Vacuum laboratories and small coating plants need a hand-operated butterfly valve to shut or throttle a KF40 roughing or exhaust line. It hangs in the pipe between two clamped joints, often in a crowded frame. The operator must see its position from the handle and trust it to stay there when someone knocks it. It needs three held positions: open, half shut and shut, closing clockwise seen from the handle's side. Some valves sit directly on a chamber. The gas is dry air or nitrogen.

Both ends are KF40 to ISO 2861: 55 mm outside, 3 mm rim, 15° back, recess 41.2 x 2.5 mm. The clamps are 17 mm wide, centred on each joint, and reach 50 mm from the pipe's axis.

The maker builds vacuum fittings. It has turning, milling, broaching, sheet work, welding, polishing, clean assembly and leak testing, with regular suppliers of castings, forgings, mouldings, springs, coatings and standard hardware.

| Need | Target or limit |
|---|---|
| Yearly volume | 3,000 |
| Cost to make | €110 at most |
| Length taken from the line | 65 mm at most |
| From the pipe's axis | 100 mm at most on the handle's side, 50 mm elsewhere, not counting the handle's swing |
| Handle's reach from its pivot | 160 mm at most, in use |
| Mass | 1.4 kg at most |
| Clear gap each side of the open disc | 10 mm at least |
| Pressure across the shut valve | 1 bar, either way |
| Pressure inside the shell | 10 bar |
| Working vacuum | 1e-6 mbar |
| Temperature | -30 to 150 °C |
| Force to release the handle | 40 N at most |
| Force to swing it | 100 N at most |
| Knock or push on the handle, sideways or down | 150 N without moving the disc or damage |

**Design reasoning**

**1. What the limits mean in newtons**

A 35.6 mm disc has an area of 995 mm², so vacuum loads it with 101 N and 10 bar with 995 N. The knock sizes the handle: with its ball centred 122 mm from the stem, 150 N x 0.122 m = 18.3 N m. The swing limit of 100 N gives 12.7 N m, because the ball is then pulled out to 127 mm, so I size the drive for 13 N m.

**2. A split body, with disc and stem in one piece**

A one-piece body needs a separate disc, screwed to a stem after assembly. That puts threads and trapped gas in the vacuum, and a 12 mm stem blocks a 12 mm strip right across the bore. I split the body across the pipe instead. The disc and its stems can then be one piece of 304, 7 mm thick at the centre.

Each half is 29 mm long, 58 mm in all. Both ends are drawn to the brief's KF40 sizes: 55 mm outside, 3 mm rim, 15° back, recess 41.2 x 2.5 mm. The open disc reaches 17.8 mm from the joint, which keeps it 8.7 mm behind the floor of the flange recess. The M6 heads end 16 mm from the joint and the clamp begins at 20.5 mm, so they clear each other. A square block 85 x 85 x 58 mm with a 35 mm bore would weigh about 2.9 kg. I use 10 mm round plates, 85 mm across, and slim necks.

**3. One rubber piece for three leak paths**

An O-ring in the disc's rim would close the bore, but both stems and the body joint would need seals of their own. A moulded seat does all three jobs.

- **Body joint:** the seat is 20 mm wide in pockets totalling 17.6 mm. The plates meet metal to metal, so the metal sets the squeeze: 2.4 mm, or 12%.
- **Bore:** the disc is 0.6 mm larger than the seat's free bore. Clamping swells the rubber inward, and I estimate that the rim then lies 0.9 mm deep.
- **Stems:** a ridge with a 10 mm opening grips each 11.9 mm journal.

Ring grooves, ending 11.5 mm from the joint, take the seat's lips and hold it in place. An undercut from 52 to 55.6 mm takes displaced rubber.

The material is silicone. Ordinary FKM passes less gas, but it stiffens near -20 °C and costs more. The cold limit and the price decide, and the vacuum target pays for it: too dearly on all but the shortest lines, as section 9 shows.

**4. Stems that turn without steel on steel**

PTFE bushes, 12 mm in the bore and 12.5 mm long, carry the journals. At 10 bar each sees 498 N / (12 x 12.5 mm) = 3.3 MPa. Acetal would not bear 150 °C. Each bush's flange is trapped between the seat and a shoulder in the body.

The disc's shoulders lie on the same 35.6 mm sphere as its rim, so they press on the seat at every angle and centre the disc.

**5. A lock that a knock cannot climb out of**

A spring detent at 13 mm radius would have to resist 18.3 / 0.013 = 1.4 kN while still letting a hand move it. A clamping screw holds at any angle, but gives no sure shut position. I use a positive pin: the handle rod slides through the hub, and its 6 mm tip enters one of three holes in a fixed housing, reamed to 6.2 mm. Holes of 6.5 mm would let the half-shut disc turn about 1° either way; these leave 0.4 to 0.6°.

- **Release:** the tip leaves the wall after about 4.1 mm, and a step stops the pull at 5 mm.
- **Spring:** 1.1 mm wire, 12.6 mm outside, three active coils. Its rate is 70,000 x 1.1⁴ / (8 x 11.5³ x 3) = 2.8 N/mm. Compressed 6.3 mm at rest and 11.3 mm pulled, it gives 18 and 32 N.
- **Tip:** 18.3 N m at the wall's outer edge is 1.18 kN. Acting 4.3 mm from the collar, it bends the tip at 241 MPa. Cold-drawn 304 yields at 350 MPa or more.
- **Rod:** 150 N acts 110 mm beyond the hub on a 9.9 mm shank, giving 173 MPa.

**6. Holding the handle to the body without screws in the shell**

The housing stands on a flat 40.5 mm above the pipe's axis, and four legs straddle the plates. They take the knock as about 600 N on each of two legs. The saddle is 20.2 mm wide for 20 mm of plate. The crossing slot is 19 mm, so the housing cannot go on a quarter turn out.

A 14 mm tang under the hub meets two lugs at open and at shut. The hub's shoulder lies on those lugs, and one set screw, from the hub into a spot in the stem, keeps hub and housing down. The rod lies along the pipe when the valve is open and swings clockwise, seen from above, to lie across it when shut, so it shows the disc's position. Its underside is 66 mm above the axis and the ball's is 56 mm, clear of the 50 mm clamps.

**7. How each piece is made at 3,000 a year**

- **Body halves, 304:** forged, turned, milled and polished. Bar for two halves would weigh 2.6 kg for a 1.2 kg valve. Both halves are alike, so 6,000 a year share one die and one set of fixtures. Welded flange stubs would add a leak path and distort the pocket.
- **Disc, 304:** forged flat, with rim, shoulders and journals turned in one set-up, then the square milled.
- **Housing, 304:** forged solid, bored, milled and drilled, with the lock holes reamed. An investment casting would still need its bore, saddle, lugs and holes machined, so it saves only chips and adds a wax and a shell to each piece.
- **Hub, 304:** turned, cross-bored, milled, tapped and broached. A round pilot beyond the square gives the chips room.
- **Rod, 304, and bushes, PTFE:** turned from bar.
- **Seat, silicone:** compression moulded, parted away from the sealing band. The stem holes are cored by pins that the ridges strip off.
- **Knob, melamine:** compression moulded on an unscrewing core.
- **Cap, PA6-GF30:** injection moulded, with side jaws for its thread. It plugs the hub's greasing hole.
- **Spring, 301:** coiled with closed ends.
- **Bought in stainless steel:** four M6 x 25 bolts and nuts, one M5 x 8 set screw, two 4 x 10 dowels. The 6.6 mm bolt holes are too loose to align the bores, so the dowels do it.

**8. Order of assembly**

1. Grease the disc. Feed the seat over the long stem and stretch it over the pivot. Slide on the bushes, flange first.
2. Press one dowel into each half. Lay the disc group in one half and close with the other.
3. Fit bolts and nuts, tightening crosswise until the plates meet.
4. Grease the hub with anti-seize. Insert the spring and rod, then screw on the knob with thread lock.
5. Hold the rod back, lower the hub into the housing, and release the tip into the open hole.
6. Set the handle on the stem with the disc open. Tighten the set screw through the 6 mm key hole in the housing, with thread lock.
7. Screw in the cap, cycle the valve and leak test it.

**9. Check against the brief**

| Target | Verdict |
|---|---|
| 3,000 a year | The processes are chosen for it; the shop's hours and the suppliers' capacity have still to be worked out |
| Cost €110 | Not costed; served by identical halves and the forged housing, but the seat's change to low-temperature FKM adds to it, so the valve has to be costed with that seat before release |
| Length 65 mm | Met: 58 mm |
| 100 mm on the handle's side, 50 mm elsewhere | Met: 86 mm to the ball's top, 42.5 mm |
| Reach 160 mm | Met: 137 mm at rest, 142 mm pulled |
| Mass 1.4 kg | Met: 1.2 kg |
| Gap beside disc 10 mm | To be tested: 14 mm with the free seat; about 13.4 mm clamped and 12.2 mm at 150 °C by estimate |
| 1 bar either way | To be tested |
| Shell 10 bar | To be tested; the neck's hoop stress at 10 bar is only 1 MPa x 17.5 / 1.55 = 11 MPa. Ordinary KF clamps bear much less, so they limit the line. Wherever gas could exceed their rating, on either side of the valve, the line needs a relief valve set no higher than that rating |
| 1e-6 mbar | Missed on all but the shortest lines. The silicone passes an estimated 7e-5 mbar l/s of air, which needs 70 l/s of pumping at the valve, and just 11 cm of 40 mm pipe passes no more than 12.1 x 4³ / 11 = 70 l/s. The seat must change to a low-temperature FKM, which passes far less air but costs more and stretches less. Its squeeze has to be worked out anew; how much air it passes, its grip at -30 °C, and whether it survives the mould pins and the stretch over the pivot, have to be tested |
| -30 to 150 °C | To be tested, mainly for the seat's grip when cold |
| Release 40 N | To be tested: the spring takes 32 N, and any torque on the rod adds friction |
| Swing 100 N | To be tested; the silicone seat's estimated torques of 4 N m, and 8 N m at 150 °C, give about 31 and 63 N. FKM stiffens more in the cold, so its swing must be tried at -30 °C too |
| Knock 150 N | Missed as written: play in the lock hole alone, 0.10 to 0.14 mm at 14 mm radius, lets the half-shut disc turn about 0.4 to 0.6° either way. Rod and tip hold by calculation when cold; 304 yields at less when hot, so the bar's yield at 150 °C has to be set against the tip's 241 MPa. The legs and a downward push are to be tested. Saddle and square leave play too, as drawn about 0.4° (0.1 mm at 15 mm) and 0.9° (0.05 mm at 3.3 mm) either way |

Three more weak spots stay open. The steel hub turns in a steel housing and depends on its grease; if it galls when cycled hot, it needs a hard coating. The rod slides freely only when it carries no torque; if that takes the release over 40 N, the spring must be softer. Knob and cap may see 150 °C only for the hours of a bake. Please tell us how long the whole valve stays that hot; for longer spells both need another material.

The model that follows still has the silicone seat, which holds up the valve's release. The relief valve belongs to the buyer's line, and the valve's instructions call for it. Since a straight tip needs some play to slide, the model has no lock that holds the disc quite still. A tapered tip and hole could take up the lock's own play, shims the saddle's and the tightened set screw the square's, but all three would have to be proved against the knock. Please tell us how far a knock may turn the half-shut disc; the release waits for that too.

design.py (build123d, millimetres) builds the pieces and their assembly, and ends with product, the parts list, where each made piece names the folder of its shop programs. Its other words: bodies: what moves as one, the first standing still; joins: how the copies of a body hold; joints: a tree, each at 0 in the pose drawn; after: joints that move first; holds_by: the pair that keeps a setting, or hand, or load; stops: copies that meet at the end of a range; springs: their two ends; order: each copy with the way it comes from, and how far; show: about six seconds of the product at work; stands: false if it is held, hung or bolted down; mounted: what a wall, door or bench holds; part_of: the larger machine; yearly: how many are made in a year; spec: the ratings, loads, sizes and flows of such a product; aside: pushed off its place meanwhile; tolerances: datums, sizes and fits that matter, by piece.

FILE: design.py
"""KF40 manual butterfly valve with a pull handle that locks at open, half and shut."""
from math import cos, pi, radians, sqrt, tan

from build123d import *


# KF40 flange, ISO 2861
KF_D, KF_RIM, KF_TAPER = 55, 3, 15
RECESS_D, RECESS_DEEP = 41.2, 2.5

# Body half; lengths count from the joint face
BODY_D, PLATE_T, HALF_L = 85, 10, 29
BOSS_D, BOSS_TOP, BOSS_EDGE, ROOT_R = 61, 14, 0.6, 0.5
BORE_D, BORE_R, EDGE = 35, 1, 0.3
NECK_D, NECK_R = 38.1, 2
POCKET_D, POCKET_DEEP = 52, 8.8
# The pocket's mouth backs the seat under the disc; an undercut beside it takes the rubber that clamping and heat displace
SWELL_D, SWELL_FROM, SWELL_TO = 55.6, 2.5, 8  # it vents along the bushes
GROOVE_D, GROOVE_DEEP = 42, 11.5  # inner wall and floor of the groove for the seat's lip
LAND_R, GROOVE_R = 1, 0.8
NOTCH_W, NOTCH_DEEP, CORNER_R = 22, 8.6, 2.5
BOLT_CIRCLE, BOLT_HOLE, BOLTS, BOLT_START = 74, 6.6, 4, 45
DOWEL_AT, DOWEL_DEEP = 36, 6
DOWEL_HOLES = ((DOWEL_AT, 3.98), (-DOWEL_AT, 4.03))  # tight for the half's own dowel, free for the other's
AXIS_Z = BODY_D / 2
RIM_BACK = HALF_L - KF_RIM
NECK_TOP = RIM_BACK - (KF_D - NECK_D) / 2 * tan(radians(KF_TAPER))

# Heights over the pipe's axis
FLAT_Z, ROD_Z, TOP_Z = 40.5, 71, 80
LUG_Z, SCREW_Z = 46, 50

# Disc
DISC_D, RIM_T = 35.6, 4
DISC_T, RIM_LAND = 7, 2.2
SHOULDER_D, SHOULDER_R, FLANK, CONE_D, CONE_Z = 14.8, 2, 1.2, 5, 4
SHOULDER_Z = sqrt(DISC_D ** 2 - SHOULDER_D ** 2) / 2
STEM_D, STEM_R, STEM_TOP, PIVOT_END, STEM_LEAD = 11.9, 1.5, 55, 38, 1.4
SQUARE, SQUARE_PLAY, RUN_OUT = 10, 0.1, 3
SPOT_D, SPOT_DEEP = 5.6, 1.5  # takes the set screw's tip
SPOT_FLOOR = (SQUARE - SQUARE_PLAY) / 2 - SPOT_DEEP
CENTRE_DEEP = 2.5  # 60 degree centre holes in pivot and rod
CENTRE_R = CENTRE_DEEP * tan(radians(30))

# Seat, 70 Shore A, at its free size. It is no O-ring: the lands squeeze its whole width by 2.4, or 12%, and press with 2.3 MPa
# (1.8 at -30 C); the lips fill their grooves. Clamped, it takes the rim 0.9 deep, and the greased valve turns with about 4 N m.
SEAT_BORE, PAD_Z = 35, 15.8
SEAT_W, LIP_W, LIP_R, BEVEL_D, BEVEL_H = 20, 24.2, 0.8, 36.6, 2
SEAT_HOLE, RIDGE_D, RIDGE_R, RIDGE_Z = 11.6, 10, 1.5, 19  # the ridge grips its stem with 2 MPa or more all round

# Flanged bush; PTFE, since acetal does not bear the rated 150 C
BUSH_D, BUSH_BORE, BUSH_L, BUSH_Z = 14, 12, 12.5, 24
FLANGE_D, FLANGE_L = 17, 4
NOTCH_Z = BUSH_Z + FLANGE_L

HOUSING_D, HOUSING_BORE, FOOT_DIAGONAL = 31, 26, 39
LEG_Z, FLARE_Z, WAIST_Z, WINDOW_Z = 34, 44, 60, 65.5
WINDOW_END, WINDOW_R = 6, 1.5
SADDLE_W, ARCH_W = 2 * PLATE_T + 0.2, 19
LOCK_HOLE, LOCK_ANGLES, SWING = 6.2, (0, 45, 90), 90
FOOT_BORE, KEY_HOLE = 21, 6
LUG_FACE, SWEEP_R = 7.1, 13.4

# Hub
HUB_D, HUB_TOP, CROWN_D = 25.8, 82, 18
TANG_W, HUB_Z = 14, FLAT_Z + 0.5
PILOT_D, PILOT_MOUTH, SOCKET_DEEP, PILOT_DEEP = 10.3, 11.6, 15, 18
PILOT_POINT = PILOT_D / 2 / tan(radians(70))
COLLAR_BORE, SPRING_BORE, ROD_BORE, GUIDE_MOUTH, SPRING_SEAT = 14, 13.2, 10, 10.8, 5.5

# Pull rod, of cold-drawn bar that yields at 350 MPa or more, and knob; lengths count from the stem's axis
ROD_PLAY, PULL = 0.1, 5
ROD_D, TIP_D, TIP_R, TIP_END = ROD_BORE - ROD_PLAY, 6, 1.5, -17
COLLAR_D, COLLAR_L = COLLAR_BORE - ROD_PLAY, 4
COLLAR_FRONT = -sqrt((HOUSING_BORE / 2) ** 2 - (COLLAR_D / 2 - EDGE) ** 2)  # it rests on the housing's bore
COLLAR_BACK = COLLAR_FRONT + COLLAR_L
BALL_D, BALL_AT, BALL_FLAT = 30, 122, 14
THREAD_D, THREAD_PITCH, THREAD_L, LEAD_IN, RELIEF_D, RELIEF_W, KNOB_HOLE = 8, 1.25, 19.3, 0.8, 6.2, 2.5, 20
ROD_SHOULDER = BALL_AT - BALL_FLAT
ROD_END = ROD_SHOULDER + THREAD_L

# Spring: about 18 N at rest, 32 N pulled
WIRE_D, SPRING_D, COILS, SPRING_FREE = 1.1, 12.6, 3, 19
SPRING_L = SPRING_SEAT - COLLAR_BACK

# Cap: a finger-tight screw plug in the hub's greasing hole
CAP_D, CAP_H, CAP_DOME, CAP_R, RIBS, FLUTE_D = 13.5, 2.2, 0.6, 0.8, 56, 0.4
PLUG_D, PLUG_PITCH, PLUG_BORE, PLUG_L, PLUG_MOUTH = 8, 1, 4, 3.8, 8.8

# Fasteners: ISO 4762 M6x25, ISO 4032 M6, ISO 4026 M5x8, ISO 2338 4x10
BOLT_D, BOLT_L, HEAD_D, HEAD_H = 6, 25, 10, 6
BOLT_KEY, BOLT_SOCKET = 5, 3.3
NUT_AF, NUT_H, NUT_FACE = 10, 5.2, 9.6
SCREW_D, SCREW_PITCH, SCREW_L, SCREW_KEY, SCREW_SOCKET = 5, 0.8, 8, 2.5, 2
DOWEL_D, DOWEL_L, DOWEL_END = 4, 10, 0.4

UP = (Align.CENTER, Align.CENTER, Align.MIN)
DOWN = (Align.CENTER, Align.CENTER, Align.MAX)


def corners(sketch, *points):
    """The corners of a sketch that lie at the given points."""
    return [sketch.vertices().sort_by_distance((*p, 0))[0] for p in points]


def bolt_places():
    return PolarLocations(BOLT_CIRCLE / 2, BOLTS, BOLT_START)


def lock_way(angle):
    """Where the rod's tip points when the valve is closed by this angle."""
    return Vector(0, -1, 0).rotate(Axis.Z, -angle)


def make_body_half():
    """Pipe along z, joint face at z = 0, stem toward +y."""
    bore, rim, boss, neck, flange, recess, pocket = (d / 2 for d in (BORE_D, BODY_D, BOSS_D, NECK_D, KF_D, RECESS_D, POCKET_D))
    floor, groove, swell = HALF_L - RECESS_DEEP, GROOVE_D / 2, SWELL_D / 2
    with BuildPart() as half:
        with BuildSketch(Plane.XZ) as s:
            Polygon((pocket, 0), (rim, 0), (rim, PLATE_T), (boss, PLATE_T), (boss, BOSS_TOP), (neck, BOSS_TOP), (neck, NECK_TOP),
                    (flange, RIM_BACK), (flange, HALF_L), (recess, HALF_L), (recess, floor), (bore, floor), (bore, POCKET_DEEP),
                    (groove, POCKET_DEEP), (groove, GROOVE_DEEP), (pocket, GROOVE_DEEP),
                    (pocket, SWELL_TO), (swell, SWELL_TO), (swell, SWELL_FROM), (pocket, SWELL_FROM), align=None)
            fillet(corners(s, (neck, BOSS_TOP), (neck, NECK_TOP)), NECK_R)
            fillet(corners(s, (boss, PLATE_T), (bore, POCKET_DEEP), (pocket, SWELL_FROM), (pocket, SWELL_TO)), ROOT_R)
            fillet(corners(s, (bore, floor)), BORE_R)
            fillet(corners(s, (groove, POCKET_DEEP)), LAND_R)
            fillet(corners(s, (groove, GROOVE_DEEP), (pocket, GROOVE_DEEP)), GROOVE_R)
            chamfer(corners(s, (boss, BOSS_TOP), (pocket, 0)), BOSS_EDGE)
            chamfer(corners(s, (rim, 0), (rim, PLATE_T), (flange, HALF_L), (recess, HALF_L)), EDGE)
        revolve()
        # Stem channel, and a square shoulder for each bush's flange
        with Locations(Plane.XZ):
            Hole(BUSH_D / 2)
        with BuildSketch():
            RectangleRounded(NOTCH_W, 2 * NOTCH_Z, CORNER_R)
        extrude(amount=NOTCH_DEEP, mode=Mode.SUBTRACT)
        for x, d in DOWEL_HOLES:
            with Locations((x, 0)):
                Cylinder(d / 2, DOWEL_DEEP, align=UP, mode=Mode.SUBTRACT)
        with bolt_places():
            Hole(BOLT_HOLE / 2)
        # Flat under the housing
        split(bisect_by=Plane.XZ.offset(-FLAT_Z))
    return half.part


def stem_hole(end=NOTCH_Z):
    """A stem's way through the seat, along z: the hole with its sealing ridge, and the recess for the bush's flange."""
    hole, recess = SEAT_HOLE / 2, FLANGE_D / 2
    with BuildPart() as way:
        with BuildSketch(Plane.XZ):
            Polygon((0, PAD_Z), (hole, PAD_Z), (hole, BUSH_Z), (recess, BUSH_Z), (recess, end), (0, end), align=None)
            with Locations((RIDGE_D / 2 + RIDGE_R, RIDGE_Z)):
                Circle(RIDGE_R, mode=Mode.SUBTRACT)
        revolve()
    return way.part


def make_seat():
    """Pipe along z, stems along y."""
    outside, lip, side, end = POCKET_D / 2, GROOVE_D / 2, SEAT_W / 2, LIP_W / 2
    with BuildPart() as seat:
        with BuildSketch(Plane.XZ) as s:
            # The bevel keeps the rubber off the edge of the body's bore
            Polygon((0, 0), (outside, 0), (outside, end), (lip, end), (lip, side), (BEVEL_D / 2, side), (SEAT_BORE / 2, side - BEVEL_H),
                    (0, side - BEVEL_H), align=None)
            fillet(corners(s, (outside, end), (lip, end), (lip, side)), LIP_R)
            mirror(about=Plane.XZ)
        revolve()
        # Bore, with a flat pad under each shoulder of the disc
        with BuildSketch():
            Circle(SEAT_BORE / 2)
            Rectangle(POCKET_D, 2 * PAD_Z, mode=Mode.INTERSECT)
        extrude(amount=LIP_W, both=True, mode=Mode.SUBTRACT)
        with Locations(Plane.XZ, Plane.ZX):
            add(stem_hole(), mode=Mode.SUBTRACT)
    return seat.part


def disc_plate():
    """The forged lens with its round rim, and the rounded cones that carry the stems."""
    bead = DISC_D / 2 - sqrt(RIM_T ** 2 - RIM_LAND ** 2) / 2
    with BuildPart() as plate:
        with BuildSketch():
            with BuildLine():
                face = TangentArc((DISC_T / 2, 0), (RIM_T / 2, bead), tangent=(0, 1))
                mirror(face, Plane.YZ)
                ThreePointArc((RIM_T / 2, bead), (0, bead + RIM_T / 2), (-RIM_T / 2, bead))
                Line((-DISC_T / 2, 0), (DISC_T / 2, 0))
            make_face()
        revolve(axis=Axis.X)
        with BuildSketch(Plane.YZ) as s:
            widest = (SHOULDER_D / 2 + FLANK, SHOULDER_Z - FLANK)
            Polygon((0, CONE_Z), (CONE_D / 2, CONE_Z), widest, (0, SHOULDER_Z + SHOULDER_D / 2), align=None)
            fillet(corners(s, widest), SHOULDER_R)
            mirror(about=Plane.XZ)
        revolve()
    return plate.part


def make_disc():
    """Stems along z, plate square to x."""
    stem = STEM_D / 2
    with BuildPart() as disc:
        add(disc_plate())
        with Locations(Plane.XY.offset(SHOULDER_Z), Plane.YX.offset(SHOULDER_Z)):
            Cylinder(stem + 1, STEM_TOP, align=UP)
        # Sealing land and shoulders lie on one sphere, so that no edge turns in the rubber
        with BuildSketch(Plane.XZ) as s:
            Polygon((0, CENTRE_DEEP - PIVOT_END), (CENTRE_R, -PIVOT_END), (stem, -PIVOT_END), (stem, STEM_TOP), (0, STEM_TOP), align=None)
            Circle(DISC_D / 2)
            split(bisect_by=Plane.YZ)
            fillet(corners(s, (stem, SHOULDER_Z), (stem, -SHOULDER_Z)), STEM_R)
            chamfer(corners(s, (stem, STEM_TOP), (stem, -PIVOT_END)), STEM_LEAD)
        revolve(mode=Mode.INTERSECT)
        # Drive square; its flats run out in ramps that the seat slides over
        with BuildSketch(Plane.XZ, Plane.YZ):
            with Locations(((SQUARE - SQUARE_PLAY) / 2, FLAT_Z - RUN_OUT)):
                RectangleRounded(STEM_D, STEM_TOP, RUN_OUT, align=Align.MIN)
            mirror(about=Plane.YZ)
        extrude(amount=STEM_D, both=True, mode=Mode.SUBTRACT)
        # The set screw stands in this spot, so that the handle cannot lift
        with Locations(Plane((0, SPOT_FLOOR, SCREW_Z), z_dir=(0, 1, 0))):
            Cylinder(SPOT_D / 2, SQUARE, align=UP, mode=Mode.SUBTRACT)
    return disc.part


def make_bush():
    with BuildPart() as bush:
        Cylinder(BUSH_D / 2, BUSH_L, align=UP)
        Cylinder(FLANGE_D / 2, FLANGE_L, align=UP)
        Hole(BUSH_BORE / 2)
        chamfer(bush.edges().filter_by(GeomType.CIRCLE).group_by(SortBy.RADIUS)[0], EDGE)
    return bush.part


def housing_section(z):
    """Four conics, HOUSING_D over the sides: a circle at the waist, which fills out along an S to the square foot."""
    r, rise = HOUSING_D / 2, (z - FLARE_Z) / (WAIST_Z - FLARE_Z)
    diagonal = HOUSING_D + (FOOT_DIAGONAL - HOUSING_D) * (1 + cos(pi * rise)) / 2
    fullness = diagonal / (r * sqrt(2)) - 1
    return Face(Wire([Edge.make_bezier((x, y, z), (x - y, x + y, z), (-y, x, z), weights=[1, fullness / (1 - fullness), 1])
                      for x, y in ((r, 0), (0, r), (-r, 0), (0, -r))]))


def housing_outside(bottom=LEG_Z, top=TOP_Z):
    with BuildPart() as outside:
        loft([housing_section(z) for z in range(FLARE_Z, WAIST_Z + 1, 2)])
        extrude(housing_section(FLARE_Z), FLARE_Z - bottom, dir=(0, 0, -1))
        with Locations((0, 0, WAIST_Z)):
            Cylinder(HOUSING_D / 2, top - WAIST_Z, align=UP)
    return outside.part


def make_housing():
    """Stem along z, z = 0 on the pipe's axis."""
    with BuildPart() as housing:
        add(housing_outside())
        with Locations((0, 0, TOP_Z)):
            CounterBoreHole(FOOT_BORE / 2, HOUSING_BORE / 2, TOP_Z - LUG_Z)
        chamfer(housing.edges().group_by(Axis.Z)[-1], EDGE)
        # The hub's tang swings in two quarters of the floor; the two lugs between them carry the hub, and stop it at open and at shut
        with BuildSketch(Plane.XY.offset(LUG_Z + EDGE)) as s:
            half = [(-LUG_FACE, -LUG_FACE), (-LUG_FACE, -SWEEP_R), (SWEEP_R, -SWEEP_R), (SWEEP_R, LUG_FACE)]
            outline = half + [(-x, -y) for x, y in half]
            Polygon(*outline, align=None)
            fillet(corners(s, *outline[1::2]), CORNER_R)
            fillet(corners(s, *outline[2::4]), SWEEP_R)
        extrude(amount=-LUG_Z, mode=Mode.SUBTRACT)
        # Two crossing slots leave four legs; only the wider one goes over the body
        with Locations((0, 0, FLAT_Z)):
            Box(ARCH_W, BODY_D, FLAT_Z, align=DOWN, mode=Mode.SUBTRACT)
            Box(BODY_D, SADDLE_W, FLAT_Z, align=DOWN, mode=Mode.SUBTRACT)
        # Cut-away: its ends stay clear of the rod
        with BuildPart(mode=Mode.SUBTRACT) as window:
            with Locations((-WINDOW_END, -WINDOW_END, WINDOW_Z)):
                Box(HOUSING_D, HOUSING_D, HOUSING_D, align=Align.MIN)
            fillet(window.edges().group_by(Axis.Z)[0], WINDOW_R)
        with Locations(*[Plane((0, 0, ROD_Z), z_dir=lock_way(angle)) for angle in LOCK_ANGLES]):
            Cylinder(LOCK_HOLE / 2, HOUSING_D, align=UP, mode=Mode.SUBTRACT)
        # Way in for the set screw and its key
        with Locations(Plane((0, 0, SCREW_Z), z_dir=(0, 1, 0))):
            Cylinder(KEY_HOLE / 2, HOUSING_D, align=UP, mode=Mode.SUBTRACT)
    return housing.part


def make_hub():
    """Stem along z, z = 0 on the pipe's axis, rod along y."""
    r, pilot, pilot_top = HUB_D / 2, PILOT_D / 2, HUB_Z + PILOT_DEEP
    with BuildPart() as hub:
        with BuildSketch(Plane.XZ) as s:
            Polygon((pilot, HUB_Z), (r, HUB_Z), (r, TOP_Z), (CROWN_D / 2, HUB_TOP), (0, HUB_TOP), (0, pilot_top + PILOT_POINT),
                    (pilot, pilot_top), align=None)
            chamfer(corners(s, (r, HUB_Z)), 2 * EDGE)
            chamfer(corners(s, (pilot, HUB_Z)), PILOT_MOUTH / 2 - pilot)
        revolve()
        # Two flats leave the tang
        with Locations((0, 0, LUG_Z)), GridLocations(0, TANG_W + HUB_D, 1, 2):
            Box(HUB_D, HUB_D, LUG_Z, align=DOWN, mode=Mode.SUBTRACT)
        with Locations((0, 0, HUB_Z)):
            Box(SQUARE, SQUARE, SOCKET_DEEP, align=UP, mode=Mode.SUBTRACT)
        # Stepped cross bore: the first step ends the pull, the second seats the spring, and the rest guides the rod
        for d, end in ((COLLAR_BORE, COLLAR_BACK + PULL), (SPRING_BORE, SPRING_SEAT)):
            with Locations(Plane((0, end, ROD_Z), z_dir=(0, -1, 0))):
                Cylinder(d / 2, 2 * HUB_D, align=UP, mode=Mode.SUBTRACT)
        with Locations(Plane((0, SPRING_SEAT, ROD_Z), z_dir=(0, -1, 0))):
            CounterSinkHole(ROD_BORE / 2, GUIDE_MOUTH / 2, HUB_D, 90)
        with Locations(Plane((0, 0, SCREW_Z), z_dir=(0, 1, 0))):
            Cylinder(SCREW_D / 2, HUB_D, align=UP, mode=Mode.SUBTRACT)
        # Greasing hole under the cap
        with Locations((0, 0, HUB_TOP)):
            CounterSinkHole(PLUG_D / 2, PLUG_MOUTH / 2, HUB_TOP - ROD_Z, 90)
    return hub.part


def make_pull_rod():
    """Along z, z = 0 on the stem's axis."""
    tip, collar, rod, relief, thread = (d / 2 for d in (TIP_D, COLLAR_D, ROD_D, RELIEF_D, THREAD_D))
    with BuildPart() as pull_rod:
        with BuildSketch(Plane.XZ) as s:
            Polygon((0, TIP_END), (tip, TIP_END), (tip, COLLAR_FRONT), (collar, COLLAR_FRONT), (collar, COLLAR_BACK), (rod, COLLAR_BACK),
                    (rod, ROD_SHOULDER), (relief, ROD_SHOULDER), (relief, ROD_SHOULDER + RELIEF_W), (thread, ROD_SHOULDER + RELIEF_W),
                    (thread, ROD_END), (0, ROD_END), align=None)
            fillet(corners(s, (tip, TIP_END)), TIP_R)
            chamfer(corners(s, (collar, COLLAR_FRONT), (rod, ROD_SHOULDER)), EDGE)
            chamfer(corners(s, (thread, ROD_END)), LEAD_IN)
        revolve()
        with Locations((0, 0, ROD_END)):
            Cone(0, CENTRE_R, CENTRE_DEEP, align=DOWN, mode=Mode.SUBTRACT)
    return pull_rod.part


def make_spring():
    with BuildPart() as spring:
        Cylinder(SPRING_D / 2, SPRING_L, align=UP)
        Hole(SPRING_D / 2 - WIRE_D)
    return spring.part


def make_knob():
    """Centre at the origin, thread opening toward -z."""
    with BuildPart() as knob:
        Sphere(BALL_D / 2)
        split(bisect_by=Plane.XY.offset(-BALL_FLAT))
        with Locations((0, 0, -BALL_FLAT)):
            Cylinder(THREAD_D / 2, KNOB_HOLE, align=UP, mode=Mode.SUBTRACT)
    return knob.part


def make_cap():
    """The head stands on z = 0, the hollow threaded plug points down."""
    with BuildPart() as cap:
        with BuildSketch(Plane.XZ) as s:
            with BuildLine():
                Polyline((0, CAP_H + CAP_DOME), (0, CAP_DOME), (PLUG_BORE / 2, CAP_DOME), (PLUG_BORE / 2, -PLUG_L), (PLUG_D / 2, -PLUG_L),
                         (PLUG_D / 2, 0), (CAP_D / 2, 0), (CAP_D / 2, CAP_H))
                TangentArc((0, CAP_H + CAP_DOME), (CAP_D / 2, CAP_H), tangent=(1, 0))
            make_face()
            fillet(corners(s, (CAP_D / 2, CAP_H), (PLUG_BORE / 2, CAP_DOME)), CAP_R)
            fillet(corners(s, (PLUG_D / 2, 0)), EDGE)
            chamfer(corners(s, (PLUG_D / 2, -PLUG_L)), 2 * EDGE)
        revolve()
        with PolarLocations(CAP_D / 2, RIBS, 180 / RIBS):
            Hole(FLUTE_D / 2)
    return cap.part


def make_bolt():
    with BuildPart() as bolt:
        Cylinder(HEAD_D / 2, HEAD_H, align=UP)
        Cylinder(BOLT_D / 2, BOLT_L, align=DOWN)
        ends = bolt.edges().sort_by(Axis.Z)
        chamfer([ends[0], ends[-1]], 2 * EDGE)
        with BuildSketch(Plane.XY.offset(HEAD_H)):
            RegularPolygon(BOLT_KEY / 2, 6, major_radius=False)
        extrude(amount=-BOLT_SOCKET, mode=Mode.SUBTRACT)
    return bolt.part


def make_nut():
    with BuildPart() as nut:
        with BuildSketch():
            RegularPolygon(NUT_AF / 2, 6, major_radius=False)
        extrude(amount=NUT_H)
        # Bore, and corners chamfered at 30 degrees
        face = NUT_FACE / 2
        with BuildSketch(Plane.XZ) as s:
            Polygon((BOLT_D / 2, 0), (face, 0), (face + NUT_H / 2 / tan(radians(30)), NUT_H / 2), (face, NUT_H), (BOLT_D / 2, NUT_H), align=None)
            chamfer(corners(s, (BOLT_D / 2, 0), (BOLT_D / 2, NUT_H)), EDGE)
        revolve(mode=Mode.INTERSECT)
    return nut.part


def make_set_screw():
    with BuildPart() as screw:
        Cylinder(SCREW_D / 2, SCREW_L, align=DOWN)
        chamfer(screw.edges().sort_by(Axis.Z)[0], 2 * EDGE)
        with BuildSketch():
            RegularPolygon(SCREW_KEY / 2, 6, major_radius=False)
        extrude(amount=-SCREW_SOCKET, mode=Mode.SUBTRACT)
    return screw.part


def make_dowel():
    with BuildPart() as dowel:
        Cylinder(DOWEL_D / 2, DOWEL_L, align=UP)
        chamfer(dowel.edges().filter_by(GeomType.CIRCLE), DOWEL_END)
    return dowel.part


CENTRE = Location((0, 0, AXIS_Z))
FRONT = CENTRE * Rotation(90, 0, 0)
BACK = FRONT * Rotation(0, 180, 0)
HANDLE_Z = AXIS_Z + ROD_Z
HANDLE = Location((0, 0, HANDLE_Z), (-90, 0, 0))

if __name__ == "__main__":
    body_half, bush, bolt, nut, dowel = make_body_half(), make_bush(), make_bolt(), make_nut(), make_dowel()
    assembly = Compound(children=[
        FRONT * body_half,  # Body half-1
        BACK * body_half,  # Body half-2
        FRONT * make_seat(),  # Seat-1
        CENTRE * make_disc(),  # Disc-1
        CENTRE * Location((0, 0, BUSH_Z)) * bush,  # Bush-1
        CENTRE * Location((0, 0, -BUSH_Z), (180, 0, 0)) * bush,  # Bush-2
        *[side * Location((DOWEL_AT, 0, -DOWEL_L / 2)) * dowel for side in (FRONT, BACK)],  # Dowel
        *[BACK * place * Location((0, 0, PLATE_T)) * bolt for place in bolt_places()],  # Bolt
        *[FRONT * place * Location((0, 0, PLATE_T), 30) * nut for place in bolt_places()],  # Nut
        CENTRE * make_housing(),  # Housing-1
        CENTRE * make_hub(),  # Hub-1
        CENTRE * Location((0, SPOT_FLOOR + SCREW_L, SCREW_Z), (-90, 0, 0)) * make_set_screw(),  # Set screw-1
        HANDLE * make_pull_rod(),  # Pull rod-1
        HANDLE * Location((0, 0, COLLAR_BACK)) * make_spring(),  # Spring-1
        HANDLE * Location((0, 0, BALL_AT)) * make_knob(),  # Knob-1
        CENTRE * Location((0, 0, HUB_TOP)) * make_cap(),  # Cap-1
    ])

STEEL, SPRING_STEEL = "stainless steel 304", "stainless spring steel 301"
NYLON = "PA6-GF30"  # heat stabilised; it keeps its shape to 200 C
HAND = 150  # newtons on the ball
KNOB_THREAD = {"male": False, "d": THREAD_D, "pitch": THREAD_PITCH, "from": [0, 0, -BALL_FLAT], "to": [0, 0, KNOB_HOLE - BALL_FLAT]}
ROD_THREAD = {"male": True, "d": THREAD_D, "pitch": THREAD_PITCH, "from": [0, 0, ROD_END], "to": [0, 0, ROD_SHOULDER + RELIEF_W]}
CAP_THREAD = {"male": True, "d": PLUG_D, "pitch": PLUG_PITCH, "from": [0, 0, 0], "to": [0, 0, -PLUG_L]}
HUB_THREAD = {"male": False, "d": PLUG_D, "pitch": PLUG_PITCH, "from": [0, 0, HUB_TOP], "to": [0, 0, ROD_Z + COLLAR_BORE / 2]}
SIDES = [lock_way(angle) for angle in range(0, 360, 90)]


def at(*point, **band):
    return {"at": list(point), **band}


def limits(datums, *features):
    return {"general": "ISO 2768-mK", "datums": datums, "features": list(features)}


product = {
    "name": "KF40 manual butterfly valve",
    "yearly": 3000,
    "pieces": {
        "Body half": {"folder": "body_half", "material": STEEL, "finish": "polished stainless steel"},
        "Seat": {"folder": "seat", "material": "silicone", "finish": "#8a2a26 rubber"},
        "Disc": {"folder": "disc", "material": STEEL, "finish": "polished stainless steel"},
        "Bush": {"folder": "bush", "material": "PTFE", "finish": "white plastic"},
        "Housing": {"folder": "housing", "material": STEEL, "finish": "polished stainless steel"},
        "Hub": {"folder": "hub", "material": STEEL, "finish": "stainless steel", "threads": [HUB_THREAD]},
        "Pull rod": {"folder": "pull_rod", "material": STEEL, "finish": "stainless steel", "threads": [ROD_THREAD]},
        "Spring": {"folder": "spring", "material": SPRING_STEEL, "finish": "stainless steel"},
        "Knob": {"folder": "knob", "material": "melamine", "finish": "#2850b4 plastic", "threads": [KNOB_THREAD]},  # set with thread lock
        "Cap": {"folder": "cap", "material": NYLON, "finish": "#2f66d8 plastic", "threads": [CAP_THREAD]},
        "Bolt": {"bought": "ISO4762 M6x25", "material": STEEL, "finish": "stainless steel"},
        "Nut": {"bought": "ISO4032 M6", "material": STEEL, "finish": "stainless steel"},
        "Set screw": {"bought": "ISO4026 M5x8", "material": STEEL, "finish": "stainless steel"},  # set with thread lock rated 180 C
        "Dowel": {"bought": "ISO2338 4x10", "material": STEEL, "finish": "stainless steel"},
    },
    "bodies": {
        "body": ["Body half-1", "Body half-2"],
        "disc": ["Disc-1", "Hub-1", "Set screw-1", "Spring-1", "Cap-1"],
        "rod": ["Pull rod-1", "Knob-1"],
    },
    "joins": [["Dowel-1", "Body half-1", "press"], ["Dowel-2", "Body half-2", "press"]],
    "joints": [
        {"name": "close", "type": "hinge", "on": "body", "moves": "disc", "at": [0, 0, AXIS_Z], "axis": [0, 0, -1], "range": [0, SWING],
         "after": {"pull": PULL}, "holds_by": ["Pull rod-1", "Housing-1"]},
        {"name": "pull", "type": "slide", "on": "disc", "moves": "rod", "at": [0, 0, HANDLE_Z], "axis": [0, 1, 0], "range": [0, PULL]},
    ],
    "stops": [
        {"joint": "close", "at": 0, "between": ["Hub-1", "Housing-1"]},
        {"joint": "close", "at": SWING, "between": ["Hub-1", "Housing-1"]},
        {"joint": "pull", "at": 0, "between": ["Pull rod-1", "Housing-1"]},
        {"joint": "pull", "at": PULL, "between": ["Pull rod-1", "Hub-1"]},
    ],
    "springs": [{"copy": "Spring-1", "from": ["rod", [0, COLLAR_BACK, HANDLE_Z]], "to": ["disc", [0, SPRING_SEAT, HANDLE_Z]]}],
    "order": [
        {"put": ["Body half-2"]},
        {"put": ["Dowel-2"], "from": [0, -1, 0], "travel": 15},
        {"group": "trim", "steps": [
            {"put": ["Disc-1"]},  # stems, shoulders and rim get a film of PFPE vacuum grease
            {"put": ["Seat-1"], "from": [0, 0, 1], "travel": 85},  # fed over the stem from inside its bore, then stretched over the pivot
            {"put": ["Bush-1"], "from": [0, 0, 1], "travel": 35},
            {"put": ["Bush-2"], "from": [0, 0, -1], "travel": 25},
        ]},
        {"put": ["@trim"], "from": [0, -1, 0], "travel": 40},
        {"group": "front", "steps": [{"put": ["Body half-1"]}, {"put": ["Dowel-1"], "from": [0, 1, 0], "travel": 15}]},
        {"put": ["@front"], "from": [0, -1, 0], "travel": 40},
        {"put": [f"Bolt-{n + 1}" for n in range(BOLTS)], "from": [0, 1, 0], "travel": 50},
        {"put": [f"Nut-{n + 1}" for n in range(BOLTS)], "from": [0, -1, 0], "travel": 30},
        {"group": "handle", "steps": [
            {"put": ["Hub-1"]},  # its skin and cross bore get anti-seize grease; the rod slides only before and after the swing, free of torque
            {"put": ["Spring-1"], "from": [0, -1, 0], "travel": 30},
            {"put": ["Pull rod-1"], "from": [0, -1, 0], "travel": 145},
            {"put": ["Knob-1"], "from": [0, 1, 0], "travel": 25},
            {"put": ["Housing-1"], "from": [0, 0, -1], "travel": 50, "aside": {"Pull rod-1": [0, PULL, 0], "Knob-1": [0, PULL, 0]}},
        ]},
        {"put": ["@handle"], "from": [0, 0, 1], "travel": 30},
        {"put": ["Set screw-1"], "from": [0, 1, 0], "travel": 30},
        {"put": ["Cap-1"], "from": [0, 0, 1], "travel": 15},
    ],
    "show": [
        {"move": {"pull": PULL}, "seconds": 0.5},
        {"move": {"close": SWING}, "seconds": 1.8},
        {"move": {"pull": 0}, "seconds": 0.7},
        {"move": {"pull": PULL}, "seconds": 0.7},
        {"move": {"close": 0}, "seconds": 1.8},
        {"move": {"pull": 0}, "seconds": 0.5},
    ],
    "stands": False,
    "mounted": ["Body half-1", "Body half-2"],  # by the line's two KF40 clamps
    "part_of": "vacuum line",
    "tolerances": {
        "Body half": limits([[BOSS_D / 2, 0, 0], [POCKET_D / 2, 0, POCKET_DEEP], [0, FLAT_Z, POCKET_DEEP]],
                            at((KF_D + RECESS_D) / 4, 0, HALF_L, place=0.1, ra=0.8),
                            at(RECESS_D / 2, 0, HALF_L - RECESS_DEEP / 2, size=[0, 0.2]),
                            at((BORE_D + GROOVE_D) / 4, 0, POCKET_DEEP, place=0.05, ra=0.8),
                            at((GROOVE_D + POCKET_D) / 4, 0, GROOVE_DEEP, place=0.05),
                            at(POCKET_D / 2, 0, POCKET_DEEP, size="H9"),
                            at(DOWEL_AT, 0, PLATE_T, place=0.04),
                            at(0, FLAT_Z, POCKET_DEEP, place=0.05),
                            *(at(0, y, BUSH_D / 2, size="H9", position=0.04) for y in (LEG_Z, -LEG_Z)),
                            *(at(x, 0, DOWEL_DEEP / 2, size="H7", position=0.02) for x, _ in DOWEL_HOLES)),
        "Seat": limits([], at(SEAT_BORE / 2, 0, 0, size=[-0.2, 0.2]), at(POCKET_D / 2, 0, 0, size=[-0.2, 0.2]),
                       at((BEVEL_D + GROOVE_D) / 4, 0, SEAT_W / 2, place=0.2)) | {"general": "ISO 3302-1 M2"},
        # The sphere of land and shoulders is held to 0.05 and polished to Ra 0.4
        "Disc": limits([[STEM_D / 2, 0, BUSH_Z]],
                       *(at(STEM_D / 2, 0, z, size="h8", ra=0.4) for z in (BUSH_Z, -BUSH_Z)),
                       *(at(*way * (SQUARE - SQUARE_PLAY) / 2 + (0, 0, LUG_Z), place=0.02) for way in SIDES),
                       at(0, SPOT_FLOOR + SPOT_DEEP / 2, SCREW_Z, position=0.1)),
        "Bush": limits([[BUSH_D / 2, 0, BUSH_L / 2]],
                       at(BUSH_D / 2, 0, BUSH_L / 2, size="h9"), at(BUSH_BORE / 2, 0, BUSH_L / 2, size="H9")),
        "Housing": limits([[PLATE_T, LUG_FACE + 1, FLAT_Z], [-HOUSING_BORE / 2, 0, WAIST_Z]],
                          at(-HOUSING_BORE / 2, 0, WAIST_Z, size="H9"),
                          *(at(SWEEP_R, side * SADDLE_W / 2, LEG_Z + 3, place=0.04) for side in (1, -1)),
                          *(at(side * x, side * y, LUG_Z - 3, place=0.03) for side in (1, -1) for x, y in ((LUG_FACE, PLATE_T), (PLATE_T, LUG_FACE))),
                          at(LUG_FACE + 1, LUG_FACE + 1, LUG_Z, place=0.05),
                          *(at(*lock_way(angle) * (HOUSING_D + HOUSING_BORE) / 4 + (0, 0, ROD_Z), size="H9", position=0.05) for angle in LOCK_ANGLES)),
        "Hub": limits([[HUB_D / 2, 0, WAIST_Z], [0, PLATE_T, LUG_Z]],
                      at(HUB_D / 2, 0, WAIST_Z, size="h9", ra=0.8),
                      at(ROD_BORE / 2, SPRING_SEAT + 3, ROD_Z, size="H8", position=0.04, ra=0.8),
                      at(COLLAR_BORE / 2, COLLAR_BACK, ROD_Z, size="H9", position=0.04, ra=0.8),
                      at(SPRING_BORE / 2, 0, ROD_Z, size="H10"),
                      *(at(*way * SQUARE / 2 + way.rotate(Axis.Z, 90) * 3 + (0, 0, LUG_Z), place=0.02) for way in SIDES),
                      *(at(0, side * TANG_W / 2, LUG_Z - 2, place=0.04) for side in (1, -1)),
                      at(0, PLATE_T, SCREW_Z, position=0.1)),
        "Pull rod": limits([[ROD_D / 2, 0, 0]],
                           at(ROD_D / 2, 0, 0, size="h9", ra=0.8), at(COLLAR_D / 2, 0, COLLAR_BACK - 1, size="h9", position=0.04, ra=0.8),
                           at(TIP_D / 2, 0, COLLAR_FRONT - 2, size="h10", position=0.05)),
    },
    "spec": {
        "mates": [["Body half-1", "KF40 flange", [0, -HALF_L, AXIS_Z], [0, -1, 0]], ["Body half-2", "KF40 flange", [0, HALF_L, AXIS_Z], [0, 1, 0]]],
        "vacuum": ["Body half-1", "Body half-2", "Seat-1", "Disc-1"],
        "wetted": ["Body half-1", "Body half-2", "Seat-1", "Disc-1"],
        "meets": ["air", "N2"],
        # 10 bar is the shell's rating. With the body at 150 C the cap reaches about 110 C; cap and ball see 150 C only for the hours of a bake.
        # The silicone passes about 7e-5 mbar l/s of air, so 1e-6 mbar takes 70 l/s at the valve: it sits right on the chamber or pump.
        "mbar": 1e-6, "bar": 10, "bake_c": 150, "range_c": [-30, 150], "celsius": [-30, 150], "grams": 1200,
        "size": [BODY_D, HALF_L + BALL_AT + BALL_D / 2, HANDLE_Z + BALL_D / 2],
        "flows": [{"of": "air", "bar": 1, "in": [0, 4 - HALF_L, AXIS_Z], "out": [0, HALF_L - 4, AXIS_Z],
                   "open": {"close": 0}, "shut": {"close": SWING}, "bore": (SEAT_BORE - DISC_T) / 2}],  # the clear width on each side of the open disc
        "loads": [{"joint": "close", "newton_metres": 13}, {"in": "Body half-1", "bar": 10}, {"joint": "close", "newtons": HAND},
                  {"on": "Knob-1", "newtons": HAND, "way": [0, 0, -1], "at": [0, BALL_AT, HANDLE_Z]}],
    },
}
